**Background**

A rental firm hires out aircraft to farms, vineyards and foresters, who carry seed, fencing and tools to ground that vehicles can't reach. It wants a petrol-electric hybrid hexacopter for slung loads. Each unit goes to a new crew every week, and meets hard landings, dust and careless loading.

**Goals**

- Carry 20 kg of cargo and petrol together. Ready mass is 36 kg with batteries and no petrol; take-off mass is 56 kg at most.
- Carry 8 kg of cargo for two hours.
- Generate 6 kW at 58 V.
- If the engine stops at full mass, leave three minutes of powered flight for landing.
- Go from stowed to ready in ten minutes, by two people without tools.
- Let the depot change a broken blade or arm with hand tools.

**Constraints**

- Stowed, standing on its own legs in a van: 1,400 x 1,300 x 820 mm. The same height limit holds when it is set up.
- Every rotor's mounting and arm must bear 215 N of thrust.
- It must survive a 3 g landing at 56 kg while sliding forward.
- It works in dust and light rain.
- It is filled from ordinary unleaded nozzles (ISO 9158, 21 mm). Slings end in shackles with 12 mm pins.
- Volume is 100 a year, with a build cost of at most 18,000 euros.
- The maker is a small machining and sheet-metal firm. It can't lay up fibre laminate, and a mould must pay for itself on a few hundred pieces a year.

**Design reasoning**

## What 56 kg asks of six rotors

At 56 kg each rotor lifts 56 × 9.81 / 6 = 92 N. The arms are sized for 215 N, the legs for 3 g. Stowed size and generator power pull the propeller's diameter in opposite directions, so I settle that together with the fold.

| Choice | Option | What decides |
|---|---|---|
| Propeller | 30 inch | Hover power grows as 1/diameter: 5.4 × 36/30 = 6.5 kW at the shafts, above the generator's 6 kW before losses. Out. |
| | **36 inch** | 3.9 N m at 2,200 rpm is 0.9 kW a rotor, 5.4 kW in all. |
| | 40 inch | Saves 0.5 kW, but arms grow by 100 mm. Fold radius or legs must follow, with mass I can't spare. Out. |
| Fold | upward | Thrust opens the joint, and the latch carries about 1.6 kN in flight. Out. |
| | sideways | Thrust bends the joint across its upright pin, so wear there tilts the rotor. Out. |
| | **downward** | Thrust presses the joint shut. |
| Radiators | beside the engine | The discs begin 542 mm from the centre, so these need fans. Out. |
| | **under two arms** | From 650 to 925 mm out, they stand in the rotors' wash. |

Rotor axes stand on a 1,000 mm radius, which leaves about 85 mm between neighbouring discs.

## An arm that hangs clear of the floor

The hinge is 487 mm out and 595 mm above the floor. The arm reaches 579 mm beyond it, so it hangs about 15 mm clear. The blades pivot and lie back along the arm.

Full thrust puts 215 N × 0.513 m = 110 N m on the fold. The hinge lies 33 mm under the arm's axis and the faces reach 42 mm above it, so their top edge presses with 110 / 0.075 = 1.5 kN. The latch carries only the arm: its weight on the ground, and about 500 N in a 3 g landing. Its hook pulls on a 3.7 degree ramp, which friction holds, and a pull pin locks it. Disc springs on the hinge pin brake a falling arm.

## From the tube to the hub

The tube is 40 x 1.2 mm in 7075. At the fold's mouth it sees 215 × 0.445 = 96 N m, or 70 MPa over 1,380 mm³. The cast root sees 132 N m at its neck, or about 63 MPa where its wall is down to 2 mm.

Two 2.5 mm plates, 60 mm apart, hold the roots. The moment at the root's screws is 215 × 0.817 = 176 N m, a couple of 2.9 kN between the plates, shared by four M4 screws on each face. Fitted 5 mm cross bolts keep root, fold, tube and pod from turning on each other.

## Six direct drives

Each outrunner turns its propeller without a reducer. Hover needs 3.9 N m, and the motor is rated for 4.3. Its 7.6 N m peak gives about 180 N, so six give 1,080 N against a weight of 549 N. Thrust goes into the lower of two 6901 bearings, which is pressed in; the upper floats on a wave spring.

Blades swing on 8 mm shoulder screws between hub and cap. Centrifugal pull straightens them.

## Engine, water and petrol

I buy the 124 cc generator set whole, since developing one would break the cost aim. It hangs under the hub on eight mounts, of silicone because the front ones stand over the silencers. Hover at 56 kg takes 110 A and the generator gives 103 A. Two 12 Ah packs in series add the rest until some petrol is burnt, and carry a landing if the engine stops.

One can of nearly 8 litres hangs on either side, leaving the middle free for the cargo eye. Their 30 mm necks let air out round a 21 mm nozzle.

## Legs that also carry cans and cargo

Each side is one bent 22 x 3 mm tube with an 18 x 2 mm rail welded across it. Two cross bars join the rails and carry the cans and the yoke, whose 16 mm eye takes the shackles. Rubber sleeves take the wear on the skids.

## Pieces and processes

Without laminate, stiffness has to come from thin metal. Moulds are kept for shapes needed by the hundred.

| Piece | Material | Process | What it asks of the shape |
|---|---|---|---|
| Hub plates | 7075 | laser | flat; chamfered edges |
| Arm roots | A356 | investment casting | tapered core; machined seats. A milled one would start as a 3.5 kg block |
| Fold halves | 7075 | milling | one shape for both sides of the joint |
| Latch hooks | stainless 420 | laser, hardened | flat |
| Arm tubes | 7075 | sawn | cross holes only |
| Pod housings | 6061 | milling | pockets from below |
| Pod clamps | 6061 | own extrusion, sawn | one section throughout |
| Motor bases, bells | 6061 | turning | seats round one axis |
| Blades | PPS-GF40 | injection moulding | cored boss, reamed bore |
| Lamp lenses | PC | injection moulding | draft |
| Can seats, clamps | PA6-GF30 | injection moulding | ribs, 0.6 degree draft |
| Canopy | ABS | vacuum forming | 3 degree draft |
| Crown cover, battery bays | PA12 | powder printing | no tool |
| Fuel cans | HDPE | rotational moulding | even wall, large radii |
| Landing frames, rails | 6061 | bent, aged, welded | wide bends |
| Engine brackets | 5052 | laser, brake | two 3 mm bends |

## Leads and hoses across the folds

Each arm has a 60 A fuse, two 6 mm² leads and a signal lead, laid through root, fold and tube. Waves in the tube pay out what the fold takes. Phase leads plug in through a hatch in the pod's floor. Four coolant hoses hang in slack loops to the side arms. Sensor leads cross beside the hinge's axis, so they keep their length.

## Building and mending

1. Fit battery bays, power board and switch to the lower plate, then roots and leg sockets.
2. Hang the generator set and close the hub with the upper plate.
3. Add legs, bars, yoke and cans.
4. Build each arm on the bench and pin it to its root.
5. Fit avionics, batteries and canopy, then the propellers. The main switch's key goes in last.

Blades are paired by their moment, so a broken one is replaced with its partner; each comes off with one shoulder screw. For an arm, the pod is lifted off its clamp to unplug the leads, and then the hinge pin is drawn. A side arm also loses its coolant.

## Against the brief

The model doesn't yet have the changes called for below: its canopy slots and the gaps over its arm roots are still open, and it lacks the autopilot's overload response.

- **Ready mass 36 kg:** missed. I estimate 38.4 kg; metal in place of laminate costs 2.4 kg. A question for the rental firm: will it take this and the smaller load below, or pay for bought-in laminate parts to win the 2.4 kg back?
- **Take-off mass 56 kg:** met only while the crew keeps to it as a loading limit. Nothing aboard stops a careless one from adding petrol to 17.6 kg of cargo, so before release the autopilot must be made to set the cargo down again when the motors' current, once the cargo hangs free, shows an overload; flight tests have to give the threshold.
- **20 kg of cargo and petrol:** missed, at 17.6 kg. Full cans cut the cargo further.
- **8 kg for two hours:** to be tested. At an estimated 4.2 kg of petrol an hour, 17.6 − 8.4 leaves 9.2 kg.
- **6 kW at 58 V:** the set is rated for it, but that it holds this aboard isn't shown. The engine's heat at full power must be worked out against what the two radiators shed on a hot day, and then measured.
- **Three minutes without the engine:** to be tested; I estimate four.
- **Ready in ten minutes without tools:** to be tested. Stowed blades have no holder and want a loose strap.
- **Stowed size:** met, at about 1,240 x 1,120 x 725 mm against 1,400 x 1,300 x 820; set up it is 740 mm high. With 15 mm under the folded arms, it needs a flat floor.
- **215 N a rotor:** to be tested. The arm's first mode is estimated at 22 Hz, so each rotor passes through it near 1,300 rpm while spinning up.
- **3 g sliding landing:** to be tested. I estimate 90 MPa beside the rail's weld, which yields at 110.
- **Dust and light rain:** missed for rain, to be tested for dust. Filter foam guards the opening under the crown cover, and the motor controllers are potted, but the canopy's eight cooling slots and the gaps over the six arm roots are open to the rain. The slots must be closed and the gaps filled with the same foam before release, and then both the rain and the heat under the canopy tested.
- **Nozzle and shackle:** met for size, with 30 and 16 mm bores for a 21 mm nozzle and 12 mm pins. But the engine is a two-stroke and the model has no oil tank: either the crew measures oil into the cans at each filling, or a tank and metering pump must be added. The set's maker has to say which it allows.
- **Repair with hand tools:** met for blades, and for arms from the hinge outward; a broken root means opening the hub.
- **Build cost:** not costed. Before release the whole aircraft must be priced against 18,000 euros, and each mould against its pieces a year. The bought generator set, cast roots, formed canopy and shared fold half serve it.

design.py (build123d, millimetres) builds the pieces and their assembly, and ends with product, the parts list, where each made piece names the folder of its shop programs. Its other words: bodies: what moves as one, the first standing still; joins: how the copies of a body hold; joints: a tree, each at 0 in the pose drawn; stops: copies that meet at the end of a range; loops: pins that close a linkage; cables: drawn only; order: each copy with the way it comes from, and how far; show: about six seconds of the product at work; carries: the load of its use; yearly: how many are made in a year; spec: the ratings, loads, sizes and flows of such a product; drives: what moves each axis; tools: tool points with their payload; balances: it walks, flies, swims or balances. Part 1 of 4:

FILE: design.py
"""Petrol-electric hybrid hexacopter: six folding arms, a water-cooled 6 kW generator, two fuel cans."""

import math
from bisect import bisect
from functools import cache
from itertools import accumulate

from build123d import *


# ---------------------------------------------------------------- threads and holes
PITCH = {3: 0.5, 4: 0.7, 5: 0.8, 6: 1.0}  # ISO 261 coarse
CLEAR = {3: 3.4, 4: 4.5, 5: 5.5, 6: 6.6}  # ISO 273 medium
LEAD_IN = 0.5
STUD_D, STUD_L, STUD_HEAD_D, STUD_HEAD_T, STUD_KNURL_D = 4, 12, 7.5, 1, 4.09  # self-clinching; the hole has the size of the thread
WAVE_ROOM = 0.7  # a DIN 137 A washer, 1 high or more when free, presses in 0.5 to 0.9
UP, DOWN, OUT, IN, AFT, FORE = (0, 0, 1), (0, 0, -1), (1, 0, 0), (-1, 0, 0), (0, 1, 0), (0, -1, 0)
SIDES = (1, -1)

# ---------------------------------------------------------------- layout; the nose looks toward -y
ARM_COUNT, ARM_STEP = 6, 60
ROTOR_R = 1000
FOLD_R = 487
ARM_Z = 628
PROPELLER_ANGLES = (93, 145, 26, 87, 147, 36)
SIDE_ARMS = (0, 3)  # these carry the radiators and the positioning antennas

# ---------------------------------------------------------------- arm root, x from the hub's centre, z from the arm's axis
TUBE_D, TUBE_WALL = 40, 1.2
ROOT_START, ROOT_STEP, ROOT_NECK = 148, 224, 385
ROOT_W, ROOT_LOW, ROOT_HIGH, ROOT_CORNER = 66, -25, 35, 5
ROOT_WALL, ROOT_DRAFT, SPIGOT_BORE = 2.2, 1.5, 35  # 63 MPa in the neck at 215 N of thrust
ROOT_ROWS = [(ROOT_STEP - 6, 30, -23, 27, 7), (255, 28.4, -22.6, 25.8, 5.8), (300, 25.6, -21.8, 23.8, 4.2), (345, 22.5, -21, 21.5, 2.7), (ROOT_NECK, 20.4, -20.4, 20.4, 2)]  # x, half width, bottom, top, fullness
ROOT_RIB_W, ROOT_RIB_T, ROOT_RIB_LEAD = 9, 10, 5  # four ribs inside take the plates' screws
ROOT_SCREW_X, ROOT_SCREW_PITCH, ROOT_SCREW_Y = 183, 42, 21
ROOT_SCREWS = [(ROOT_SCREW_X + a * ROOT_SCREW_PITCH / 2, b * ROOT_SCREW_Y) for b in SIDES for a in SIDES]

# ---------------------------------------------------------------- hub
PLATE_T = 2.5
PLATE_BREAK = 0.3  # outline and windows are chamfered from both faces
DECK_LOW, DECK_HIGH = ARM_Z + ROOT_LOW, ARM_Z + ROOT_HIGH  # the plates' inner faces
BELLY, ROOF = DECK_LOW - PLATE_T, DECK_HIGH + PLATE_T  # and their outer ones
HUB_CORNERS = [(52, -201), (150, -144), (163, -92), (200, -55)]  # one quarter
HUB_ROUND = 14
UPPER_INSET = 5.5
POST_W, POST_Y, POST_SCREW_ZS, POST_SPACER = 10, 191, (645, 620), 2
BATTERY_W, BATTERY_L, BATTERY_H, BATTERY_X, BATTERY_PAD = 76, 188, 60, 76, 2  # 7-cell 12 Ah pack
BATTERY_PLUG, BATTERY_PLUG_X, BATTERY_LEAD_Z = (20, 24, 26), 54, 684
HANDLE_W, HANDLE_L, HANDLE_H, HANDLE_T = 14, 100, 30, 6  # over the pack's middle
BAY_PLAY, BAY_WALL, BAY_ROUND, BAY_WINDOW, BAY_PEG_D, BAY_PEG_YS = 0.4, 1.6, 8.4, (40, 34), 8, (-30, 30)
BAY_W, BAY_L = (size + 2 * (BAY_PLAY + BAY_WALL) for size in (BATTERY_W, BATTERY_L))
KEEPER_X, KEEPER_W, KEEPER_STUD_Y, KEEPER_PAD, KEEPER_Z = 96, 18, 106, 3, ROOF + 1.5
BOARD_W, BOARD_L, BOARD_T, BOARD_LIFT, BOARD_HOLES = 64, 184, 2, 10, (50, 170)
BOARD_TOP = DECK_LOW + BOARD_LIFT + BOARD_T
TRAY_W, TRAY_L, TRAY_T, TRAY_PAD = 60, 110, 3, (56, 20, 8)
PILOT, PILOT_HOLES = (46, 84, 22), (36, 100)
TRAY_TOP = ROOF + TRAY_PAD[2] + TRAY_T
SPINE_HOLE_Y, SPINE_HOLE = 76, (44, 26)
MODULE, MODULE_Y, RADIO, RADIO_Y = (64, 40, 18), 135, (60, 24, 30), -156
BUS_HOLE_AT, GROMMET_D, GROMMET_WALL, GROMMET_LIP = (0, 146), 30, 2, 1.5
SERVICE_HOLE_AT = (0, -122)
POWER_MODULE, POWER_MODULE_AT = (24, 36, 12), (48, 124)
SWITCH_AT, SWITCH, SWITCH_HOLES, SWITCH_POST_Y, SWITCH_POST_D, SWITCH_POST_H = (137, 93), (36, 66, 22), (24, 54), 11, 16, 22  # the main switch's socket
SWITCH_KEY, SWITCH_KEY_DEPTH, SWITCH_GRIP = (26, 56), 18, 26  # its pull-out key, which holds the fuse
BARB_W, BARB_OUT, BARB_LOW, BARB_HIGH = 10, 0.8, 6, 11  # the key's two latches
SENSOR_AT, SENSOR, SENSOR_BORE = (56, 111), (12, 24, 28), 10

# ---------------------------------------------------------------- canopy
CANOPY_WALL, CANOPY_DRAFT = 1.7, 3
SHOULDER_Z, BROW_Z, CROWN_Z, SHOULDER_ROUND, SHOULDER_TURN = 689, 701, 709, 8, 70
BROW_CORNERS = [(44, -162), (128, -122), (141, -84), (146, -50)]
CROWN_CORNERS = [(38, -144), (90, -128), (97, -84), (99, -48)]
NOTCH_W, NOTCH_R, NOTCH_Z = 72, 178, 677
GILL_X, GILL_YS, GILL_L, GILL_W, GILL_ANGLE = 118, (-20, 16, 52), 26, 5.5, -35
LONG_GILL_AT, LONG_GILL_L, LONG_GILL_ANGLE = (123, -76), 66, -82
COVER_CORNERS = [(0, -70), (76, -120), (70, 104), (42, 136)]  # one half, from the notch in its nose
COVER_GAP, COVER_EDGE, COVER_RISE, COVER_WALL = 5.8, 2, 6, 2
SEAL_T, SEAL_W, SEAL_INSET = 8, 8.5, 2.5  # filter foam in the cooling gap, squeezed 28%
COVER_SCREWS = [(s * 46, 100) for s in SIDES]
COVER_FEET, COVER_FOOT_D, COVER_FOOT_T = [((0, -79), (0, -71.5)), *[((s * 76, -120), (s * 72, -111.5)) for s in SIDES]], 8, 2  # a screw, and the post beside it
DIMPLE_AT, DIMPLE_R, DIMPLE_DEPTH = (30, 56), 25, 2
CROWN_WINDOW = (76, 140, 22)  # width, length, y

# ---------------------------------------------------------------- fold joint, x from its face
FOLD_L, FOLD_HEAD, FOLD_SEAT = 68, 15, 13
SLEEVE_D, SLEEVE_FLATS, SLEEVE_BORE, CABLE_BORE = 45, 44, 40.2, 34
FOLD_EAR_W, FOLD_EAR_L, EAR_Z, PINCH_Z, SLIT = 18, 28, -34, -27.5, 2
SLIT_SAW_D, SLIT_SAW_END = 50, (-47, -42)
CROSS_BOLT_X, CROSS_BOLT_D, CROSS_BOLT_WASHER = -30, 5, 1
CROSS_BOLT_HOLE = CROSS_BOLT_D + 0.03  # fitted bolts clock root, fold, tube and pod to 0.15 degrees each
HINGE_Z, KNUCKLE_R, KNUCKLE_W, KNUCKLE_PLAY, KNUCKLE_ROOM, GAP_TOP = -33, 10, 10, 0.2, 11, -19.5
HINGE_PIN_D, BUSH_D, BUSH_L = 8, 10, 8
HINGE_PIN_L, FRICTION_D, FRICTION_T, HINGE_WASHER_T = 50, 19, 1, 1.6
DISC_D, DISC_BORE, DISC_T, DISC_PAIRS, DISC_SEAT_T = 16, 8.2, 0.9, 5, 0.5  # DIN 2093 A 16, 10.75 high when free; 1.7 kN on the friction washers brakes the arm with 6 N m
KNUCKLE_END = 2 * KNUCKLE_W - KNUCKLE_PLAY / 2
DISC_STACK = HINGE_PIN_L - 2 * KNUCKLE_END - DISC_SEAT_T
LUG_W, LUG_TOP, LATCH_X, LATCH_Z, LATCH_PIN_D = 20, 45, 7, 38, 5
LATCH_SEAT = LATCH_PIN_D - 0.03  # presses the pin
SAFETY_X, SAFETY_Z, SAFETY_D, SAFETY_HOLE, SAFETY_TIP, SAFETY_RING = 6.5, 28.5, 5, 5.15, 6, 22  # a detent pin before the hook's heel
HOOK_T, HOOK_FLOOR = 5, 23
HOOK_SLOT = HOOK_T + WAVE_ROOM
THROAT_W, THROAT_OFFSET, THROAT_SPARE = 6, 0.9, 12
HOOK_CORNERS = [(-8, -12, 2), (-2.8, -12.5, 1), (-2.8, -6.2, 1.2), (21, -7, 1.5), (22.5, 5, 5), (15, 12, 5), (0, 10, 5), (-15, 20, 2), (-19, 16, 2), (-6, 4, 4)]
FOLD_RANGE, HOOK_RANGE = 95.4, 81.3  # the arms fold downward, so thrust presses the joint shut

# ---------------------------------------------------------------- pod, x from the rotor's axis
TUBE_END = 14
CLAMP_START, POD_END, CLAMP_D, CLAMP_FLATS, CLAMP_BORE = -42, 46, 46, 44, 40.2
CLAMP_EAR_W, CLAMP_TOP, CLAMP_FLANGE, CLAMP_NECK = 16, 23, 3.5, 30
POD_PINCH_XS, POD_BOLT_X = (-30, 2), -14
WINDOW_X, WINDOW_D = 29, 23
POD_VENT_XS, POD_VENT_Z, POD_VENT_D = (21, 33), 4, 4.5
HATCH_XS, HATCH_W = (-12, 41), 34  # the leads are plugged through the floor; the clamp's flange shuts it
POD_START, POD_W, POD_ROUND, POD_WALL, FLOOR_T, MOTOR_Z = -88, 58, 6, 2.5, 2, 45
POD_LOW = CLAMP_TOP + FLOOR_T
HUMP_L, HUMP_W, HUMP_TOP, HUMP_ROUND = 31, 46, 62, 12
POD_SCREW_XS, POD_SCREW_Y, POD_BOSS_D = (-80, -34, 38), 25.5, 7
ESC_START, ESC_END, ESC_W, ESC_T, ESC_SOCKET_L = -82, -18, 40, 12, 6
ESC_PHASE_Z, ESC_SUPPLY_Z, ESC_SUPPLY_Y, ESC_SMALL_Y = 9, 3.2, 3.2, 14  # the sockets in its end face
LENS_D, LENS_L, LENS_WALL, LENS_SPIGOT, LENS_TAB_W, LENS_TAB_L, LENS_SCREW_Y = 43, 20, 2.5, 5, 22, 12, 4.5
LENS_SLOT = 0.8  # the lens's screws stand on either side of the clamp's slit, and close up with it
LAMP_D, LAMP_T, LAMP_PAD_X = 36, 1.6, 10

# ---------------------------------------------------------------- motor, z from the pod's top
MOTOR_D, RING_BORE, RING_LOW, RING_TOP = 105, 101.4, 7, 25
BASE_D, BASE_T, PAD_D, BOSS_D, BOSS_TOP, BOSS_BORE = 88, 3, 56, 34, 31.5, 21
BEARING_BORE, BEARING_D, BEARING_W, BEARING_SPLIT, BEARING_LOW = 12, 24, 6, 15.8, 3  # 6901
BEARING_SEAT, BEARING_SLIP = BEARING_D - 0.01, BEARING_D + 0.02  # M7 below, where the thrust goes; G7 above, where the ring floats
PRELOAD_ROOM = 1  # a wave spring under the floating ring
UPPER_SHOULDER = BOSS_TOP - BEARING_W - PRELOAD_ROOM
MOTOR_SCREW_PCD, PHASE_X, PHASE_PITCH, PHASE_HOLE = 44, 36, 7, 5
STATOR_D, STATOR_H, STATOR_SLOTS, MAGNETS = 96, 16, 36, 42
BELL_BORE, BELL_SPIGOT, BELL_ROOF, BELL_RIM, BELL_TOP, BELL_SEAT_D = 98.6, 2, 33, 35, 39, 44
VENTS, VENT_Z, VENT_H, VENT_CUTTER_D, VENT_DEPTH = 14, 28.5, 3, 20, 5
SHAFT_HEAD_D, SHAFT_HEAD_H, SPACER_D = 18, 3, 15.5
JOURNAL_D, SHAFT_SEAT_D, SHAFT_PRESS_D = 12.01, 12.02, 12.06  # m5 in the bearings; the bell's bore, and the shaft in it
SHAFT_END = BEARING_LOW + 0.3  # short of the lower ring, so that the screw clamps rings, sleeve, spacer and bell
BEARING_GAP = BOSS_TOP - BEARING_LOW - 2 * BEARING_W

# ---------------------------------------------------------------- propeller, 36 inch
PIVOT_X, PROP_HUB_W, PROP_HUB_T, PROP_BLOCK_L, PROP_CAP_T = 38, 30, 7, 42, 4
PROP_SCREWS, PROP_SINK = (26, 18), 2
BLADE_BOSS_D, BLADE_BOSS_T, BLADE_PIN_D, THRUST_T, PIVOT_SINK = 29, 9.3, 8, 0.5, 1
BLADE_BLEND_L, BLADE_BLEND_W, BLADE_BLEND_T, BLADE_BLEND_R, BLADE_CORE_R = 38, 28, 5.6, 2, 1.5
PROP_EYE_D = 6
PROP_GAP = BLADE_BOSS_T + 2 * THRUST_T + WAVE_ROOM
CAP_Z = BELL_TOP + PROP_HUB_T + PROP_GAP
BLADE_Z = CAP_Z - THRUST_T - BLADE_BOSS_T / 2
BLADE_LAND, BLADE_PEAK, GATE_FLAT = 1, 0.55, 0.1  # thickest at 28% of the chord, which brings the mass forward
BLADE_ROWS = [(9, 11, 22, 0, 5, 0), (15, 14, 28, 0, 5.6, 0), (36, 17, 35, 6, 6.4, 0.5), (67, 22, 50, 16, 6.4, 1), (102, 28, 70, 20, 6.3, 1.5), (132, 30, 75, 19, 6.1, 2), (172, 30, 70, 16, 5.7, 3),
              (232, 29, 60, 13, 5, 4), (285, 27, 53, 11.5, 4.2, 5), (332, 25, 47, 10, 3.4, 5.5), (372, 22, 40, 9, 2.7, 6.5), (402, 19, 31, 8.5, 2.1, 7), (420, 14, 20, 8, 1.8, 7.5)]  # x from the pivot, leading edge, chord, pitch angle, thickness, rise
BLADE_RANGE = 98.2

# ---------------------------------------------------------------- radiators and antennas, on the side arms
RADIATOR_START, RADIATOR_L, RADIATOR_W, RADIATOR_H, RADIATOR_TOP = 650, 275, 122, 30, -46
RADIATOR_HOLES, FAN_PITCH, FIRST_ROW = 105, 120, 30  # 240 class radiator: the hole patterns of two 120 mm fans
RADIATOR_ROWS = [RADIATOR_START + FIRST_ROW + fan + row for fan in (0, FAN_PITCH) for row in (0, RADIATOR_HOLES)]
PORT_X, PORT_Y, PORT_L, RIVET_PITCH = RADIATOR_START + 14, 42, 16, 90
FITTING_D = 17  # G1/4 compression fitting for 8 x 12 hose
HANGER_XS, HANGER_T, HANGER_BAR, HANGER_STRUT = (RADIATOR_ROWS[0], RADIATOR_ROWS[-1]), 6, (-32, -26), ((44, -28.5), (19.5, -11))
RING_D, RING_EAR, RING_SCREW_Y = 47, (33, 14), 28.5
CONDUIT_D, CONDUIT_WALL, CONDUIT_Y, CONDUIT_Z, CONDUIT_GAP = 16, 1, 35, 9, 16
INNER_CONDUIT, OUTER_CONDUIT = (300, FOLD_R - CONDUIT_GAP / 2), (FOLD_R + CONDUIT_GAP / 2, HANGER_XS[1] + HANGER_T)
ANTENNA_R, ANTENNA_D, ANTENNA_H, ANTENNA_FOOT, ANTENNA_RING_T = 396, 21, 57, 32, 10
WHIP_X, WHIP_Y, WHIP_L, WHIP_D = 46, -172, 160, 11
AERIAL_AT, AERIAL_L = (140, -112), 195
TIE_X, TIE_W, TIE_T, TIE_HEAD = 780, 4.8, 1.3, (5.6, 8, 7.9)
CAMERA_Y, CAMERA_D = -196, 30

# ---------------------------------------------------------------- landing gear, the right frame
LEG_D, LEG_WALL, LEG_BEND = 22, 3, 55  # 90 MPa beside the rail's weld, which yields at 110, in a 3 g landing at 56 kg with the skids sliding
SOCKET_D, SOCKET_L, SOCKET_T, SOCKET_W, SOCKET_BOLT = 28, 42, 5, 30, 27
LEG_X = ROOT_SCREW_X * math.cos(math.radians(ARM_STEP)) + ROOT_SCREW_Y * math.sin(math.radians(ARM_STEP))
LEG_Y = ROOT_SCREW_X * math.sin(math.radians(ARM_STEP)) - ROOT_SCREW_Y * math.cos(math.radians(ARM_STEP))
SLEEVE_OUT, SLEEVE_L, SLEEVE_Y, SLEEVE_SLIT = 29, 72, 212, 19
HIP, KNEE, HEEL = (LEG_X, LEG_Y, 500), (299, 380, 112), (357, 316, SLEEVE_OUT / 2)
RAIL_D, RAIL_WALL, RAIL_BEND, RAIL_JOINT_Z, RAIL_KNEE = 18, 2, 60, 287, (203, 180, 204)
BAR_D, BAR_WALL, BAR_END, BAR_YS, SEAT_UNDER = 20, 1.5, 305, (-58, 108), 13
SADDLE_D, SADDLE_T, SEAT_FACE = 14, 2, SEAT_UNDER + 0.04  # the seat's faces have draft
BAR_Z = RAIL_KNEE[2] + RAIL_D / 2 + SADDLE_T + SEAT_FACE
PLUG_L, PLUG_RIM = 20, 3
YOKE_T, YOKE_DROP, YOKE_RING_D, YOKE_STRUT, EYE_D, EYE_BORE = 6, 58, 30, 14, 34, 16
YOKE_BORE = BAR_D + 0.15  # bored, so that the rings grip before their slits shut

# ---------------------------------------------------------------- fuel can; y and z as it hangs, x from its middle
CAN_X, CAN_W, CAN_WALL, CAN_ROUND, CAN_DRAFT = 275, 94, 2.6, 13, 1.5
CAN_LOW, CAN_TOP, CAN_NOSE, CAN_TAIL = 62, 390, -168, 235
CAN_BROW, CAN_PEAK = (CAN_NOSE, 296), (-134, CAN_TOP)
CAN_CORNERS = [(CAN_NOSE, CAN_LOW, 20), (-62, CAN_LOW, 18), (-50, 102, 10), (68, 102, 10), (82, CAN_LOW, 18), (200, CAN_LOW, 24), (CAN_TAIL, 104, 24), (CAN_TAIL, 338, 24), (198, CAN_TOP, 24), (*CAN_PEAK, 18), (*CAN_BROW, 30)]
CAN_SLOT_W, CAN_SLOT_H = 46, 98
GRIP_ZS, GRIP_D, GRIP_DEPTH = (140, 262), 44, 14
RIB_YS, RIB_ZS, RIB_R, RIB_DEPTH = (-85, 160), (338, 360), 9, 2.5
BROW_NOTCH_Z, BROW_NOTCH_R, BROW_NOTCH_DEPTH = 288, 14, 7
FINGER_Y, FINGER_ZS, FINGER_R, FINGER_DEPTH = 203, (145, 205), 18, 6
NECK_D, NECK_L, NECK_BORE, NECK_WALL, CAP_D, CAP_H = 40, 20, 30, 2, 50, 30  # takes an unleaded nozzle (ISO 9158, 21) with air round it
OUTLET_Y, OUTLET_D, OUTLET_L, OUTLET_BORE = -138, 20, 12, 8
OVAL_W, OVAL_H, OVAL_T, OVAL_RISE, OVAL_ROUND = 82, 124, 2.5, 13, 10
OVAL_PLUG, OVAL_WALL, OVAL_RIB, OVAL_BORE, OVAL_DRAFT = 14, 2, 1.8, 20.3, 0.6
OVAL_FILLET = OVAL_T / 2  # at the foot of each wall
OVAL_PLAY, OVAL_TRAVEL = 1, 1.5  # for the scatter of a rotomoulded can

# ---------------------------------------------------------------- generator set (312 x 288 x 206) and its cradle
CRANK_Z = 497
CASE_D, CASE_HALF, CASE_TOP, CASE_HOLES = 92, 50, 73, (40, 60)
JACKET_D, JACKET_END, PLUG_END, SPIGOT_Y = 72, 138, 156, 24
SILENCER_AT, SILENCER_D, SILENCER_ZS = (100, -72), 50, (-110, -17)
TAILPIPE_BEND, TAILPIPE_TURN = 14, 60
INTAKE_Z, INTAKE_D, INTAKE_BORE, FILTER_YS, FILTER_D = 26, 42, 32, (-140, -180), 54
THROTTLE_Y, THROTTLE_LEVER, THROTTLE_LINK, THROTTLE_RANGE = -108, 15, 46, 80
GENERATOR_D, GENERATOR_YS, GENERATOR_POLES, CRANK_D, NOSE_D = 160, (66, 108), 18, 20, 50
PUMP_AT, PUMP_D, PUMP_L = (52, 8, -84), 50, 56
MOUNT_D, MOUNT_H, MOUNT_X, MOUNT_YS = 20, 20, 88, (-57, -23, 11, 45)
MOUNT_STUD = 12
CRADLE_T, CRADLE_HALF, CRADLE_YS = 3, 99, (-70, 58)
BRACKET_T, BRACKET_BEND, BRACKET_XS, BRACKET_STUD_X, BRACKET_STUD_YS = 2.5, 3, (76, 108, 135), 126, (-56, 44)
MOUNT_Z = CRANK_Z + CASE_TOP - MOUNT_H
CONTROLLER, CONTROLLER_Y, CONTROLLER_HOLES, CONTROLLER_FOOT = (150, 50, 44), 152, (56, 28), 3
CONTROLLER_GRIP = 4
BOTTLE_AT, BOTTLE_D, BOTTLE_H = (-148, 78), 40, 50


# ================================================================ helpers
FOOT = (Align.CENTER, Align.CENTER, Align.MIN)


def on(at, up=UP):
    """A place at a point, with its z along up."""
    return Location(Plane(origin=at, z_dir=up))


def rod(at, along, d, length, mode=Mode.ADD):
    with Locations(on(at, along)):
        Cylinder(d / 2, length, align=FOOT, mode=mode)


def block(xs, ys, zs, mode=Mode.ADD):
    with Locations(tuple(sum(v) / 2 for v in (xs, ys, zs))):
        Box(*(abs(b - a) for a, b in (xs, ys, zs)), mode=mode)


def span(size, middle=0):
    return middle - size / 2, middle + size / 2


def grid(sizes, x=0, y=0):
    return [(x + a * sizes[0] / 2, y + b * sizes[1] / 2) for a in SIDES for b in SIDES]


def polar(r, angle):
    return r * math.cos(math.radians(angle)), r * math.sin(math.radians(angle))


def slope(angle):
    return math.tan(math.radians(angle))


def inset(corners, by):
    """The corners of an anticlockwise outline, with every side moved in."""
    moved = []
    for a, b, c in zip(corners[-1:] + corners, corners, corners[1:] + corners[:1]):
        m, n = (Vector(p[1] - q[1], q[0] - p[0]).normalized() for p, q in ((a, b), (b, c)))
        shift = (m + n) * (by / (1 + m.dot(n)))
        moved.append((b[0] + shift.X, b[1] + shift.Y, *(r - by * math.copysign(1, m.cross(n).Z) for r in b[2:])))
    return moved


def rounded(corners, closed=True):
    """Lines and arcs through (point, radius) corners."""
    points, edges, ends = [Vector(p) for p, _ in corners], [], []
    for k, (b, (_, r)) in enumerate(zip(points, corners)):
        if not r or not closed and k in (0, len(points) - 1):
            ends.append((b, None, b))
            continue
        u, v = (points[k - 1] - b).normalized(), (points[(k + 1) % len(points)] - b).normalized()
        half = math.radians(u.get_angle(v)) / 2
        ends.append((b + u * (r / math.tan(half)), b + (u + v).normalized() * (r / math.sin(half) - r), b + v * (r / math.tan(half))))
    for k, (a, m, b) in enumerate(ends):
        if m:
            edges.append(Edge.make_three_point_arc(a, m, b))
        if closed or k < len(ends) - 1:
            edges.append(Edge.make_line(b, ends[(k + 1) % len(ends)][0]))
    return edges


def outline(corners, plane=Plane.XY):
    """A face from (x, y) or (x, y, radius) corners."""
    return plane * Face(Wire(rounded([((c[0], c[1]), c[2] if len(c) > 2 else 0) for c in corners])))


def turned(profile):
    """Revolves (r, z) or (r, z, radius) corners about z."""
    revolve(outline(profile, Plane.XZ), Axis.Z)


def plain(at, along, d, depth):
    return {"at": list(at), "along": list(along), "d": d, "depth": depth}


def reamed(at, along, d, depth):
    return {**plain(at, along, round(d - 0.2, 1), depth), "ream": d}


def tapped(at, along, m, depth, through=False):
    return {**plain(at, along, m - PITCH[m], depth + (0 if through else 3 * PITCH[m])), "tap": m, "tap_depth": depth, "through": through}


def drill(holes):
    for hole in holes:
        rod(hole["at"], hole["along"], hole.get("ream", hole["d"]), hole["depth"], Mode.SUBTRACT)
        if "tap" in hole:
            rod(hole["at"], hole["along"], hole["tap"], hole["tap_depth"], Mode.SUBTRACT)


def full_section(x, half, low, high, n, draft):
    """A section across x between an ellipse (n = 2) and a box; both halves lean in from z = 0."""
    edges = []
    for top in (high, low):
        lean = slope(draft) * abs(top) * min(n - 2, 1)
        turns = [k * math.pi / 400 for k in range(401)]
        rise = [math.sin(t) ** (2 / n) if 0 < k < 400 else 0 for k, t in enumerate(turns)]
        fine = [Vector(x, (half - lean * r) * math.copysign(abs(math.cos(t)) ** (2 / n), math.cos(t)), top * r) for t, r in zip(turns, rise)]
        run = [0, *accumulate((b - a).length for a, b in zip(fine, fine[1:]))]
        spots = [(bisect(run, s := run[-1] * k / 20) - 1, s) for k in range(1, 20)]
        points = [fine[0], *(fine[i] + (fine[i + 1] - fine[i]) * ((s - run[i]) / (run[i + 1] - run[i])) for i, s in spots), fine[-1]]
        ways = [Vector(0, -lean, way * top).normalized() * (run[-1] / 20) for way in SIDES]
        edges.append(Edge.make_spline(points, ways, parameters=list(range(21)), scale=False))
    return Face(Wire(edges))


# ================================================================ standard parts
def make_cap_screw(m, length):  # ISO 4762
    head, key = {3: (5.5, 2.5), 4: (7, 3), 5: (8.5, 4), 6: (10, 5)}[m]
    with BuildPart() as screw:
        turned([(0, -length), (0.39 * m, -length), (m / 2, 0.12 * m - length), (m / 2, 0), (head / 2, 0), (head / 2, 0.9 * m), (0.45 * head, m), (0, m)])
        with BuildSketch(Plane.XY.offset(m)):
            RegularPolygon(key / 2, 6, major_radius=False)
        extrude(amount=-0.55 * m, mode=Mode.SUBTRACT)
    return screw.part


def make_button_screw(m, length):  # ISO 7380
    head, high, key = 1.9 * m if m < 6 else 10.5, 0.55 * m, {3: 2, 4: 2.5, 5: 3, 6: 4}[m]
    with BuildPart() as screw:
        turned([(0, -length), (0.39 * m, -length), (m / 2, 0.12 * m - length), (m / 2, 0), (head / 2, 0), (head / 2, 0.15 * high), (0.42 * head, 0.62 * high, 0.4 * m), (0.23 * head, high), (0, high)])
        with BuildSketch(Plane.XY.offset(high)):
            RegularPolygon(key / 2, 6, major_radius=False)
        extrude(amount=-0.6 * high, mode=Mode.SUBTRACT)
    return screw.part


def make_tapping_screw(d, length):  # ISO 7049
    with BuildPart() as screw:
        turned([(0, -length), (d / 2, 0.7 * d - length), (d / 2, 0), (0.96 * d, 0), (0.96 * d, 0.8 * d, 0.4 * d), (0, 0.8 * d)])
    return screw.part


def make_shoulder_screw(d, shoulder, m, thread, head, high):
    with BuildPart() as screw:
        turned([(0, -shoulder - thread), (m / 2 - 0.6, -shoulder - thread), (m / 2, 0.6 - shoulder - thread), (m / 2, -shoulder), (d / 2 - 0.01, -shoulder), (d / 2 - 0.01, 0), (head / 2, 0), (head / 2, high - 0.6), (head / 2 - 0.6, high), (0, high)])
        with BuildSketch(Plane.XY.offset(high)):
            RegularPolygon(2 if d > 6 else 1.25, 6, major_radius=False)
        extrude(amount=-0.6 * high, mode=Mode.SUBTRACT)
    return screw.part


def make_lock_nut(m):  # ISO 10511
    flats, body, high = {3: (5.5, 2.6, 4), 4: (7, 3.2, 5), 5: (8, 4.7, 6.2), 6: (10, 5.2, 7)}[m]
    with BuildPart() as nut:
        with BuildSketch():
            RegularPolygon(flats / 2, 6, major_radius=False)
        extrude(amount=body)
        Cylinder(0.46 * flats, high, align=FOOT)
        Hole(m / 2)
    return nut.part


def make_hexagon(flats, bore, high):  # thin nuts and threaded spacers
    with BuildPart() as nut:
        with BuildSketch():
            RegularPolygon(flats / 2, 6, major_radius=False)
            Circle(bore / 2, mode=Mode.SUBTRACT)
        extrude(amount=high)
    return nut.part


def make_ring(bore, outside, high):  # washers, bushes and bearing rings
    with BuildPart() as ring:
        Cylinder(outside / 2, high, align=FOOT)
        Hole(bore / 2)
    return ring.part


def make_dowel(d, length):  # ISO 2338
    with BuildPart() as pin:
        Cylinder(d / 2, length, align=FOOT)
        chamfer(pin.edges().filter_by(GeomType.CIRCLE), LEAD_IN)
    return pin.part


def make_disc_stack():  # nested pairs, back to back, as they are squeezed
    step, bore, rim = DISC_STACK / DISC_PAIRS, DISC_BORE / 2, DISC_D / 2
    ends = [(bore, rim) if k % 2 else (rim, bore) for k in range(DISC_PAIRS)]
    with BuildPart() as stack:
        for k, (low, high) in enumerate(ends):
            turned([(low, k * step), (low + (high - low) / 10, k * step), (high, (k + 1) * step - 2 * DISC_T), (high, (k + 1) * step), (high + (low - high) / 10, (k + 1) * step), (low, k * step + 2 * DISC_T)])
    return stack.part


def make_safety_pin():  # its sprung ball is drawn pressed in, and its ring fast in the eye
    r, end, wire = SAFETY_D / 2, -LUG_W - SAFETY_TIP, 0.75
    with BuildPart() as pin:
        turned([(0, end), (r - 0.75, end), (r, end + 0.75), (r, 0), (4, 0), (4, 2), (r, 2), (r, 10, 0.8), (0, 10)])
        with Locations(Location((0, 0, 6.5 + SAFETY_RING / 2), (90, 0, 0))):
            Torus(SAFETY_RING / 2 - wire, wire)
    return pin.part


def make_cable_tie():
    with BuildPart() as tie:
        Cylinder(TUBE_D / 2 + TIE_T, TIE_W)
        with Locations((TUBE_D / 2, 0, 0)):
            Box(*TIE_HEAD, align=(Align.MIN, Align.CENTER, Align.CENTER))
        Hole(TUBE_D / 2)
    return tie.part


def make_stud():
    r = STUD_D / 2
    with BuildPart() as stud:
        turned([(0, -STUD_HEAD_T), (STUD_HEAD_D / 2, -STUD_HEAD_T), (STUD_HEAD_D / 2, 0), (STUD_KNURL_D / 2, 0), (STUD_KNURL_D / 2, PLATE_T - LEAD_IN), (r, PLATE_T), (r, STUD_L - LEAD_IN), (r - LEAD_IN, STUD_L), (0, STUD_L)])
    return stud.part


def make_saddle():
    with BuildPart() as saddle:
        rod((0, 0, SADDLE_T), DOWN, SADDLE_D, 2 * SADDLE_T + 0.5)
        rod((0, -SADDLE_D, -RAIL_D / 2), AFT, RAIL_D, 2 * SADDLE_D, Mode.SUBTRACT)
        Hole(CLEAR[5] / 2)
    return saddle.part


def make_oval_grommet():
    with BuildPart() as grommet:
        for by, low, high, mode in ((GROMMET_LIP, -2, 0, Mode.ADD), (0, 0, PLATE_T, Mode.ADD), (GROMMET_LIP, PLATE_T, PLATE_T + 2, Mode.ADD), (-GROMMET_WALL, -2, PLATE_T + 2, Mode.SUBTRACT)):
            with BuildSketch(Plane.XY.offset(low)):
                SlotOverall(*(size + 2 * by for size in SPINE_HOLE))
            extrude(amount=high - low, mode=mode)
    return grommet.part


def make_grommet():
    groove, lip, bore = GROMMET_D / 2, GROMMET_D / 2 + GROMMET_LIP, GROMMET_D / 2 - GROMMET_WALL
    with BuildPart() as grommet:
        turned([(bore, -2, 1), (lip, -2, 1), (lip, 0), (groove, 0), (groove, PLATE_T), (lip, PLATE_T), (lip, PLATE_T + 2, 1), (bore, PLATE_T + 2, 1)])
    return grommet.part


def make_mount_plate():
    with BuildPart() as plate:
        Cylinder(MOUNT_D / 2 - 0.3, 2, align=FOOT)
        rod((0, 0, 0), DOWN, 6, MOUNT_STUD)
    return plate.part


def make_mount_rubber():
    with BuildPart() as rubber:
        rod((0, 0, 2), UP, MOUNT_D, MOUNT_H - 4)
    return rubber.part


# ================================================================ hub
def all_round(quarter):
    half = quarter + [(x, -y) for x, y in quarter[::-1]]
    return half + [(-x, y) for x, y in half[::-1]]


def hub_outline(by=0.0):
    return inset([(*p, HUB_ROUND) for p in all_round(HUB_CORNERS)], by)


def plate_sketch(by):
    """Either plate's outline, with a tongue for each arm root and the holes for roots and posts."""
    with BuildSketch() as sketch:
        add(outline(hub_outline(by)))
        with PolarLocations((ROOT_START + ROOT_STEP) / 2, ARM_COUNT):
            RectangleRounded(ROOT_STEP - ROOT_START, ROOT_W - 2, 4)
        with PolarLocations(0, ARM_COUNT), Locations(*ROOT_SCREWS):
            Circle(CLEAR[4] / 2, mode=Mode.SUBTRACT)
        with Locations((0, POST_Y), (0, -POST_Y)):
            Circle(CLEAR[4] / 2, mode=Mode.SUBTRACT)
    return sketch.sketch


BRACKET_STUDS = [(s * BRACKET_STUD_X, y) for s in SIDES for y in BRACKET_STUD_YS]
CONTROLLER_STUDS = grid(CONTROLLER_HOLES, 0, CONTROLLER_Y)
AERIAL_HOLES = [(WHIP_X, WHIP_Y), (-WHIP_X, WHIP_Y), AERIAL_AT]
CAMERA_SCREWS = [(s * 13, CAMERA_Y + 22) for s in SIDES]
BOTTLE_SCREWS = [(BOTTLE_AT[0], BOTTLE_AT[1] + s * 12) for s in SIDES]
KEEPER_STUDS = grid((2 * KEEPER_X, 2 * KEEPER_STUD_Y))
SWITCH_SCREWS, SWITCH_POSTS = grid(SWITCH_HOLES, *SWITCH_AT), [(SWITCH_AT[0], SWITCH_AT[1] + s * SWITCH_POST_Y) for s in SIDES]
BAY_PEGS = [(s * (BAY_W + BAY_PEG_D - BAY_WALL) / 2, y) for s in SIDES for y in BAY_PEG_YS]
LOWER_PLATE_HOLES, UPPER_PLATE_HOLES = ([plain((*p, PLATE_T), DOWN, STUD_D, PLATE_T) for p in places] for places in (BRACKET_STUDS + CONTROLLER_STUDS, KEEPER_STUDS))


def make_lower_plate():
    with BuildPart() as plate:
        with BuildSketch():
            add(plate_sketch(-1))
            for d, places in ((CLEAR[3], grid(BOARD_HOLES) + CAMERA_SCREWS + BOTTLE_SCREWS + SWITCH_SCREWS), (CLEAR[6], AERIAL_HOLES), (GROMMET_D, [BUS_HOLE_AT, SERVICE_HOLE_AT]),
                              (SWITCH_POST_D + 1, SWITCH_POSTS), (BAY_PEG_D + 0.4, [(s * BATTERY_X + x, y) for s in SIDES for x, y in BAY_PEGS])):
                with Locations(*places):
                    Circle(d / 2, mode=Mode.SUBTRACT)
            with GridLocations(2 * BATTERY_X, BATTERY_L / 3, 2, 3):  # lightening windows
                RectangleRounded(BATTERY_W - 30, BATTERY_L / 3 - 18, 10, mode=Mode.SUBTRACT)
        extrude(amount=PLATE_T)
        drill(LOWER_PLATE_HOLES)
    return plate.part


def make_upper_plate():
    with BuildPart() as plate:
        with BuildSketch():
            add(plate_sketch(UPPER_INSET))
            with GridLocations(2 * BATTERY_X, 0, 2, 1):
                RectangleRounded(BAY_W + 0.6, BAY_L + 0.6, BAY_ROUND + BAY_WALL, mode=Mode.SUBTRACT)
            with GridLocations(0, 2 * SPINE_HOLE_Y, 1, 2):
                SlotOverall(*SPINE_HOLE, mode=Mode.SUBTRACT)
        extrude(amount=PLATE_T)
        drill(UPPER_PLATE_HOLES)
    return plate.part


DECK_GAP = DECK_HIGH - DECK_LOW
POST_HOLES = [tapped((0, 0, 0), UP, 4, 9), tapped((0, 0, DECK_GAP), DOWN, 4, 7), *[tapped((0, POST_W / 2, z - DECK_LOW), FORE, 4, POST_W, True) for z in POST_SCREW_ZS]]


def make_canopy_post():
    with BuildPart() as post:
        Box(POST_W, POST_W, DECK_GAP, align=FOOT)
        drill(POST_HOLES)
    return post.part


def root_block(wall, start, end):
    half, lean = ROOT_W / 2 - wall, slope(ROOT_DRAFT)
    faces = []
    for x in (start, end):
        by = (x - ROOT_START) * slope(0.7) * bool(wall)  # the core tapers
        w, low, high, r = half - by, ROOT_LOW + wall + by, ROOT_HIGH - wall - by, ROOT_CORNER - wall
        side = [(w + lean * low, low, r), (w, 0), (w - lean * high, high, r)]
        faces.append(outline(side + [(-c[0], *c[1:]) for c in side[::-1]], Plane.YZ.offset(x)))
    return faces


ROOT_END = FOLD_R - FOLD_SEAT
ROOT_HOLES = [*[tapped((*p, z), along, 4, ROOT_RIB_T, True) for p in ROOT_SCREWS for z, along in ((ROOT_HIGH, DOWN), (ROOT_LOW, UP))],
              reamed((FOLD_R + CROSS_BOLT_X, TUBE_D / 2, 0), FORE, CROSS_BOLT_HOLE, TUBE_D)]


@cache
def root_outside():
    with BuildPart() as root:
        loft(root_block(0, ROOT_START, ROOT_STEP), ruled=True)
        loft([full_section(*row, ROOT_DRAFT) for row in ROOT_ROWS])
        fillet(root.faces().filter_by(Plane.YZ).sort_by(Axis.X)[1].inner_wires()[0].edges(), 1)
        rod((ROOT_NECK - 2, 0, 0), OUT, TUBE_D, ROOT_END - ROOT_NECK + 2)
    return root.part


@cache
def root_room():
    bore, first = SPIGOT_BORE / 2, ROOT_SCREW_X - ROOT_SCREW_PITCH / 2 - ROOT_RIB_LEAD
    with BuildPart() as room:
        loft(root_block(ROOT_WALL, ROOT_START - 5, ROOT_STEP - ROOT_WALL), ruled=True)
        loft([full_section(x, half - ROOT_WALL, low + ROOT_WALL + by, high - ROOT_WALL - by, n, ROOT_DRAFT) for (x, half, low, high, n), by in zip(ROOT_ROWS, (0, 0.4, 0.4, 0.2, 0.2))])
        with Locations(on((ROOT_NECK - 2, 0, 0), OUT)):
            Cone(bore, bore - 0.3, ROOT_END - ROOT_NECK + 7, align=FOOT)
        with BuildSketch(Plane.YZ.offset(first)):  # the ribs run on until they fade into the wall
            with Locations(*[(s * ROOT_SCREW_Y, z) for s in SIDES for z in (ROOT_LOW, ROOT_HIGH)]):
                RectangleRounded(ROOT_RIB_W, 2 * ROOT_RIB_T, 1)
        extrude(amount=ROOT_NECK - first, mode=Mode.SUBTRACT)
        for s in SIDES:  # where the side walls close in, the lower ribs join them
            block((ROOT_ROWS[0][0] - 2, ROOT_NECK), (s * ROOT_SCREW_Y, s * ROOT_W), span(2 * ROOT_RIB_T, ROOT_LOW), Mode.SUBTRACT)
        long = [(e, e @ 0.5) for e in room.edges() if e.length > 25]
        rib_feet = [e for e, p in long if abs(abs(abs(p.Y) - ROOT_SCREW_Y) - ROOT_RIB_W / 2) < 0.01 and not ROOT_LOW + ROOT_RIB_T / 2 + 1 < p.Z < ROOT_HIGH - ROOT_RIB_T / 2]
        step = [e for e, p in long if e.geom_type == GeomType.LINE and abs(p.X - ROOT_STEP + ROOT_WALL) < 0.01]
        fillet(rib_feet + step, 0.8)
    return room.part


def make_arm_root():
    with BuildPart() as root:
        add(root_outside())
        chamfer(root.edges().sort_by(Axis.X)[-1], LEAD_IN)
        add(root_room(), mode=Mode.SUBTRACT)
        drill(ROOT_HOLES)
    return root.part


# ================================================================ canopy
@cache
def canopy_body(wall, skirt=0.0):
    """The canopy's outside, or with wall its inside; skirt lengthens it downward."""
    lean, r, centre = slope(CANOPY_DRAFT), SHOULDER_ROUND - wall, SHOULDER_Z - SHOULDER_ROUND
    arc = [polar(r, CANOPY_DRAFT + k * SHOULDER_TURN / 3) for k in range(4)]
    shoulder = [(hub_outline(SHOULDER_ROUND + (centre - DECK_LOW) * lean - out), centre + up) for out, up in arc]
    top = [(inset([(*p, HUB_ROUND) for p in all_round(corners)], by * wall), z - wall) for corners, by, z in ((BROW_CORNERS, 0.1, BROW_Z), (CROWN_CORNERS, 0.05, CROWN_Z))]
    with BuildPart() as body:
        for rings, ruled in (([(hub_outline(wall - skirt * lean), DECK_LOW - skirt), shoulder[0]], True), (shoulder, False), ([shoulder[-1], *top], True)):
            loft([outline(corners, Plane.XY.offset(z)) for corners, z in rings], ruled=ruled)
    return body.part


CANOPY_SCREWS = [(0, s * (-HUB_CORNERS[0][1] - (z - 3.8 - DECK_LOW) * slope(CANOPY_DRAFT)), z) for z in POST_SCREW_ZS for s in SIDES]
CANOPY_HOLES = [plain(p, FORE if p[1] > 0 else AFT, CLEAR[4], 4) for p in CANOPY_SCREWS]
CROWN_HOLES = COVER_SCREWS + [screw for screw, _ in COVER_FEET]


def crown_openings():
    with BuildSketch() as sketch:
        with Locations((0, CROWN_WINDOW[2])):
            RectangleRounded(*CROWN_WINDOW[:2], 15)
        for s in SIDES:
            with Locations(*[(s * GILL_X, y) for y in GILL_YS]):
                SlotOverall(GILL_L, GILL_W, rotation=s * GILL_ANGLE)
            with Locations((s * LONG_GILL_AT[0], LONG_GILL_AT[1])):
                SlotOverall(LONG_GILL_L, GILL_W, rotation=s * LONG_GILL_ANGLE)
    return sketch.sketch


def make_canopy():
    with BuildPart() as canopy:
        add(canopy_body(0))
        add(canopy_body(CANOPY_WALL, 10), mode=Mode.SUBTRACT)
        with BuildSketch(Plane.XY.offset(NOTCH_Z)):
            with PolarLocations(NOTCH_R + 25, ARM_COUNT):
                Rectangle(50, NOTCH_W)
        extrude(amount=DECK_LOW - NOTCH_Z - 1, mode=Mode.SUBTRACT)
        extrude(Pos(0, 0, CROWN_Z + 1) * crown_openings(), amount=SHOULDER_Z - CROWN_Z, dir=UP, mode=Mode.SUBTRACT)
        drill(CANOPY_HOLES + [plain((*p, CROWN_Z), DOWN, CLEAR[3], 3) for p in CROWN_HOLES])
    return canopy.part


def cover_outline(by=0.0, r=8):
    corners = COVER_CORNERS + [(-x, y) for x, y in COVER_CORNERS[:0:-1]]
    return [(*p, r) for p in inset(corners, by)]


def make_crown_seal():
    with BuildPart() as seal:
        with BuildSketch():
            add(outline(cover_outline(SEAL_INSET)))
            add(outline(cover_outline(SEAL_INSET + SEAL_W)), mode=Mode.SUBTRACT)
        extrude(amount=SEAL_T)
    return seal.part


def make_crown_cover():
    top = COVER_EDGE + COVER_RISE
    with BuildPart() as cover:
        loft([outline(cover_outline(by), Plane.XY.offset(z)) for by, z in ((0, 0), (1, COVER_EDGE), (16, top - 2), (28, top))], ruled=True)
        loft([outline(cover_outline(by), Plane.XY.offset(z)) for by, z in ((11, 0), (17, top - 2 - COVER_WALL), (28, top - COVER_WALL))], ruled=True, mode=Mode.SUBTRACT)
        for p in COVER_SCREWS:
            rod((*p, -COVER_GAP), UP, 8, COVER_GAP + top - 3)
            rod((*p, -COVER_GAP), UP, 2.3, 10, Mode.SUBTRACT)
        for screw, post in COVER_FEET:
            with BuildSketch(Plane.XY.offset(-COVER_GAP)):
                with Locations(screw):
                    Circle(COVER_FOOT_D / 2)
                SlotCenterPoint(tuple((a + b) / 2 for a, b in zip(screw, post)), post, 4)
                with Locations(screw):
                    Circle(CLEAR[3] / 2, mode=Mode.SUBTRACT)
            extrude(amount=COVER_FOOT_T)
            rod((*post, -COVER_GAP), UP, 3.6, COVER_GAP + COVER_EDGE / 2)
        rod((*DIMPLE_AT, top - 1), DOWN, DIMPLE_R - 3, DIMPLE_DEPTH + 1)
        with Locations((*DIMPLE_AT, top + DIMPLE_R - DIMPLE_DEPTH)):
            Sphere(DIMPLE_R, mode=Mode.SUBTRACT)
    return cover.part


# ================================================================ fold joint
def sleeve_sketch(d, flats, ear_w, r):
    """A split sleeve seen along the arm, with flats for its cross bolt and ears below."""
    with BuildSketch() as sketch:
        Circle(d / 2)
        Rectangle(flats, 2 * d, mode=Mode.INTERSECT)
        Rectangle(ear_w, -EAR_Z, align=(Align.CENTER, Align.MAX))
        fillet([v for v in sketch.vertices() if abs(abs(v.X) - ear_w / 2) < 0.01 and v.Y > EAR_Z + 1], r)
        fillet(sketch.vertices().group_by(Axis.Y)[0], 2)
    return sketch.sketch


def fold_sleeve_sketch():
    return sleeve_sketch(SLEEVE_D, SLEEVE_FLATS, FOLD_EAR_W, 7.5)


def fold_head_sketch():
    with BuildSketch() as sketch:
        Circle(SLEEVE_D / 2)
        Rectangle(SLEEVE_FLATS, 2 * SLEEVE_D, mode=Mode.INTERSECT)
        Rectangle(LUG_W, LUG_TOP, align=(Align.CENTER, Align.MIN))
        Rectangle(2 * KNUCKLE_END, KNUCKLE_R - HINGE_Z, align=(Align.CENTER, Align.MAX))
        fillet([v for v in sketch.vertices() if 8 < abs(v.Y) < SLEEVE_D / 2], 5.5)
    return sketch.sketch

def fold_side_sketch():
    """The fold half seen along its pin."""
    low, edge = HINGE_Z - KNUCKLE_R, SLEEVE_D / 2
    with BuildSketch() as sketch:
        add(outline([(-FOLD_L - 1, EAR_Z - 0.5), (FOLD_EAR_L - FOLD_L, EAR_Z - 0.5), (FOLD_EAR_L - FOLD_L, -edge, 5.5), (-FOLD_HEAD, -edge, 5.5), (-FOLD_HEAD, low), (0, low),
                     (0, LUG_TOP, 3), (-FOLD_HEAD, LUG_TOP, 7), (-FOLD_HEAD, edge + 1, 5.5), (-FOLD_L - 1, edge + 1)]))
        with Locations((0, HINGE_Z)):
            Circle(KNUCKLE_R)
        fillet([v for v in sketch.vertices() if abs(v.X) + abs(v.Y - HINGE_Z - KNUCKLE_R) < 0.01], 5.2)
    return sketch.sketch


KNUCKLE_YS = (-(KNUCKLE_END + KNUCKLE_W + FRICTION_T / 2) / 2, (KNUCKLE_W + (KNUCKLE_PLAY - FRICTION_T) / 2) / 2)  # the other half, turned round, fills the gaps
FRICTION_YS = [s * KNUCKLE_W - FRICTION_T / 2 for s in SIDES]
FOLD_PINCH_X = FOLD_EAR_L / 2 - FOLD_L
PINCH_SPOT_D = 9.5


def fold_gap_sketch():
    low = HINGE_Z - 2 * KNUCKLE_R
    with BuildSketch() as sketch:
        for start, end in ((FRICTION_YS[1], KNUCKLE_PLAY / 2), (FRICTION_YS[0], 3 * KNUCKLE_W)):
            with Locations(((start + end) / 2, (GAP_TOP + low) / 2)):
                RectangleRounded(end - start, GAP_TOP - low, 3.2)
    return sketch.sketch


def make_fold_half():
    with BuildPart() as half:
        extrude(Plane.YZ.offset(-FOLD_L) * fold_sleeve_sketch(), amount=FOLD_L - FOLD_HEAD, dir=OUT)
        extrude(Plane.YZ.offset(-FOLD_HEAD) * fold_head_sketch(), amount=FOLD_HEAD + KNUCKLE_R, dir=OUT)
        extrude(Plane.XZ * fold_side_sketch(), amount=SLEEVE_D, both=True, mode=Mode.INTERSECT)
        extrude(Plane.YZ.offset(-KNUCKLE_ROOM) * fold_gap_sketch(), amount=3 * KNUCKLE_R, dir=OUT, mode=Mode.SUBTRACT)
        block((0, KNUCKLE_R), span(SLEEVE_D), (HINGE_Z + KNUCKLE_R, 0), Mode.SUBTRACT)
        block((-FOLD_HEAD - 1, 1), span(HOOK_SLOT), (HOOK_FLOOR, LUG_TOP + 1), Mode.SUBTRACT)
        rod((-FOLD_L, 0, 0), OUT, SLEEVE_BORE, FOLD_L - FOLD_SEAT, Mode.SUBTRACT)
        rod((-FOLD_L, 0, 0), OUT, CABLE_BORE, FOLD_L, Mode.SUBTRACT)
        chamfer([e for e in half.edges().filter_by(GeomType.CIRCLE) if (round(2 * e.radius, 1), round(e.arc_center.X)) in ((SLEEVE_BORE, -FOLD_L), (CABLE_BORE, 0))], LEAD_IN)
        with BuildSketch(Plane.XZ):
            with Locations((SLIT_SAW_END[0] - SLIT_SAW_D / 2, SLIT_SAW_END[1])):
                SlotCenterToCenter(SLIT_SAW_D, SLIT_SAW_D)
        extrude(amount=SLIT / 2, both=True, mode=Mode.SUBTRACT)
        ear = (FOLD_PINCH_X, FOLD_EAR_W / 2, PINCH_Z)
        rod(ear, AFT, PINCH_SPOT_D, SLEEVE_D, Mode.SUBTRACT)
        drill([plain(ear, FORE, CLEAR[5], FOLD_EAR_W / 2), tapped(ear, FORE, 5, SLEEVE_D, True), reamed((CROSS_BOLT_X, SLEEVE_D / 2, 0), FORE, CROSS_BOLT_HOLE, SLEEVE_D),
               reamed((0, SLEEVE_D / 2, HINGE_Z), FORE, BUSH_D, SLEEVE_D), reamed((-LATCH_X, LUG_W / 2, LATCH_Z), FORE, LATCH_SEAT, LUG_W), plain((-SAFETY_X, LUG_W / 2, SAFETY_Z), FORE, SAFETY_HOLE, LUG_W)])
    return half.part


HOOK_HOLES = [plain((0, 0, HOOK_T), DOWN, LATCH_PIN_D + 0.1, HOOK_T)]


def make_latch_hook():
    """The throat is struck about a point under the pivot: a self-locking ramp of 3.7 degrees, which draws the joint shut with 0.2 to spare either way.
    Its heel lets the safety pin in only when the hook is home, and meets the pin after 5 degrees."""
    pin = Vector(2 * LATCH_X, THROAT_OFFSET)
    with BuildPart() as hook:
        with BuildSketch() as sketch:
            add(outline(HOOK_CORNERS))
            with BuildLine(mode=Mode.PRIVATE) as path:
                CenterArc((0, -THROAT_OFFSET), pin.length + (LATCH_PIN_D - THROAT_W) / 2, Vector(OUT).get_angle(pin) + THROAT_SPARE, -65)
            SlotArc(path.wire(), THROAT_W, mode=Mode.SUBTRACT)
            fillet([v for v in sketch.vertices() if 5 < v.X < 18 and v.Y < -5], 1.2)
        extrude(amount=HOOK_T)
        drill(HOOK_HOLES)
    return hook.part


TUBE_START, TUBE_STOP = FOLD_R + FOLD_SEAT, ROTOR_R + TUBE_END
TUBE_HOLES = [reamed((x, TUBE_D / 2, 0), FORE, CROSS_BOLT_HOLE, TUBE_D) for x in (FOLD_R - CROSS_BOLT_X, ROTOR_R + POD_BOLT_X)]


def make_arm_tube():
    with BuildPart() as tube:
        with BuildSketch(Plane.YZ.offset(TUBE_START)):
            Circle(TUBE_D / 2)
            Circle(TUBE_D / 2 - TUBE_WALL, mode=Mode.SUBTRACT)
        extrude(amount=TUBE_STOP - TUBE_START)
        drill(TUBE_HOLES)
    return tube.part


# ================================================================ pod
POD_SCREWS = [(x, s * POD_SCREW_Y) for x in POD_SCREW_XS for s in SIDES]
MOTOR_SCREWS = [polar(MOTOR_SCREW_PCD / 2, 45 + 90 * k) for k in range(4)]
PHASES = [(PHASE_X, k * PHASE_PITCH) for k in (-1, 0, 1)]
CLAMP_HOLES = [*[plain((x, CLAMP_EAR_W / 2, PINCH_Z), FORE, CLEAR[4], CLAMP_EAR_W / 2) for x in POD_PINCH_XS],
               *[tapped((x, -CLAMP_EAR_W / 2, PINCH_Z), AFT, 4, (CLAMP_EAR_W - SLIT) / 2, True) for x in POD_PINCH_XS],
               reamed((POD_BOLT_X, CLAMP_FLATS / 2, 0), FORE, CROSS_BOLT_HOLE, CLAMP_FLATS), plain((WINDOW_X, 0, CLAMP_TOP), DOWN, WINDOW_D, 12),
               *[plain((x, CLAMP_FLATS / 2, POD_VENT_Z), FORE, POD_VENT_D, CLAMP_FLATS) for x in POD_VENT_XS],
               *[plain((*p, CLAMP_TOP), DOWN, CLEAR[3], CLAMP_FLANGE) for p in POD_SCREWS[2:]],
               *[tapped((POD_END, s * LENS_SCREW_Y, PINCH_Z), IN, 3, 8) for s in SIDES]]


def clamp_sketch():
    """The extrusion; it is slit after sawing."""
    under = CLAMP_TOP - CLAMP_FLANGE
    with BuildSketch() as sketch:
        add(sleeve_sketch(CLAMP_D, CLAMP_FLATS, CLAMP_EAR_W, 1))
        with Locations((0, CLAMP_TOP)):
            RectangleRounded(POD_W, CLAMP_FLANGE, 0.8, align=(Align.CENTER, Align.MAX))
            Rectangle(CLAMP_NECK, CLAMP_TOP, align=(Align.CENTER, Align.MAX))
        Circle(CLAMP_BORE / 2, mode=Mode.SUBTRACT)
        fillet([v for v in sketch.vertices() if abs(abs(v.X) - CLAMP_NECK / 2) < 0.01 and v.Y < under + 0.01], 0.6)
    return sketch.sketch


def make_pod_clamp():
    with BuildPart() as clamp:
        extrude(Plane.YZ.offset(CLAMP_START) * clamp_sketch(), amount=POD_END - CLAMP_START, dir=OUT)
        block((CLAMP_START, POD_END), span(SLIT), (EAR_Z, 0), Mode.SUBTRACT)
        drill(CLAMP_HOLES)
    return clamp.part


def pod_sketch():
    with BuildSketch() as sketch:
        with Locations(((POD_START + POD_END) / 2, 0)):
            RectangleRounded(POD_END - POD_START, POD_W, POD_ROUND)
    return sketch.sketch


def pod_room_sketch():
    """The controller's pocket, which goes round a boss for each screw."""
    wall, boss, r = POD_W / 2 - POD_WALL, POD_SCREW_Y - POD_BOSS_D / 2, 3.2
    first, middle, last = POD_SCREW_XS
    side = [(POD_START + POD_WALL, -boss, r), (first + 6, -boss, 1), (first + 6, -wall, r), (middle - 5, -wall, r), (middle - 5, -boss, 1), (middle + 5, -boss, 1), (middle + 5, -wall, r),
            (last - 6, -wall, r), (last - 6, -boss, 1), (POD_END - POD_WALL, -boss, r)]
    return outline(side + [(x, -y, r) for x, y, r in side[::-1]])


def hump_room_sketch():
    with BuildSketch() as sketch:
        with Locations((POD_START + HUMP_L / 2, 0)):
            RectangleRounded(HUMP_L - 2 * POD_WALL, HUMP_W - 10, 5.5)
    return sketch.sketch


HUMP_ROOM_TOP, POD_THREAD, RETAINER_ROOM_D = HUMP_TOP - 5, 9, 14


def make_pod_housing():
    with BuildPart() as pod:
        extrude(Pos(0, 0, POD_LOW) * pod_sketch(), amount=MOTOR_Z - POD_LOW)
        block((POD_START, POD_START + HUMP_L), span(HUMP_W), (MOTOR_Z, HUMP_TOP))
        fillet(pod.edges().filter_by(Axis.X).group_by(Axis.Z)[-1], HUMP_ROUND)
        extrude(Pos(0, 0, POD_LOW) * pod_room_sketch(), amount=MOTOR_Z - POD_WALL - POD_LOW, dir=UP, mode=Mode.SUBTRACT)
        extrude(Pos(0, 0, POD_LOW) * hump_room_sketch(), amount=HUMP_ROOM_TOP - POD_LOW, mode=Mode.SUBTRACT)
        drill([tapped((*p, POD_LOW), UP, 3, POD_THREAD) for p in POD_SCREWS])
        drill([plain((*p, MOTOR_Z), DOWN, d, POD_WALL) for d, places in ((CLEAR[4], MOTOR_SCREWS), (PHASE_HOLE, PHASES), (RETAINER_ROOM_D, [(0, 0)])) for p in places])
    return pod.part


def make_pod_floor():
    with BuildPart() as floor:
        with BuildSketch():
            add(pod_sketch())
            with Locations(*POD_SCREWS):
                Circle(CLEAR[3] / 2, mode=Mode.SUBTRACT)
            with Locations((sum(HATCH_XS) / 2, 0)):
                RectangleRounded(HATCH_XS[1] - HATCH_XS[0], HATCH_W, 6, mode=Mode.SUBTRACT)
        extrude(amount=FLOOR_T)
    return floor.part


def make_motor_controller():
    with BuildPart() as esc:
        block((ESC_START, ESC_END), span(ESC_W), (0, ESC_T))
        fillet(esc.edges().filter_by(Axis.Z), 3)
        for s in SIDES:
            rod((POD_START + HUMP_L / 2, s * 8.5, ESC_T), UP, 16, 18)  # capacitors
            rod((ESC_END, s * ESC_SUPPLY_Y, ESC_SUPPLY_Z), OUT, 5.5, ESC_SOCKET_L)  # supply
            block((ESC_END, ESC_END + ESC_SOCKET_L), span(6, s * ESC_SMALL_Y), span(4, ESC_SUPPLY_Z))  # lamp and signal
        for _, y in PHASES:
            rod((ESC_END, y, ESC_PHASE_Z), OUT, 5.5, ESC_SOCKET_L)
    return esc.part


def lens_tab(by):
    half = LENS_TAB_W / 2 - by
    return [(EAR_Z - 1 + by, -half, 5 - by), (-12, -half), (-12, half), (EAR_Z - 1 + by, half, 5 - by)]


LENS_FOOT = 2.5
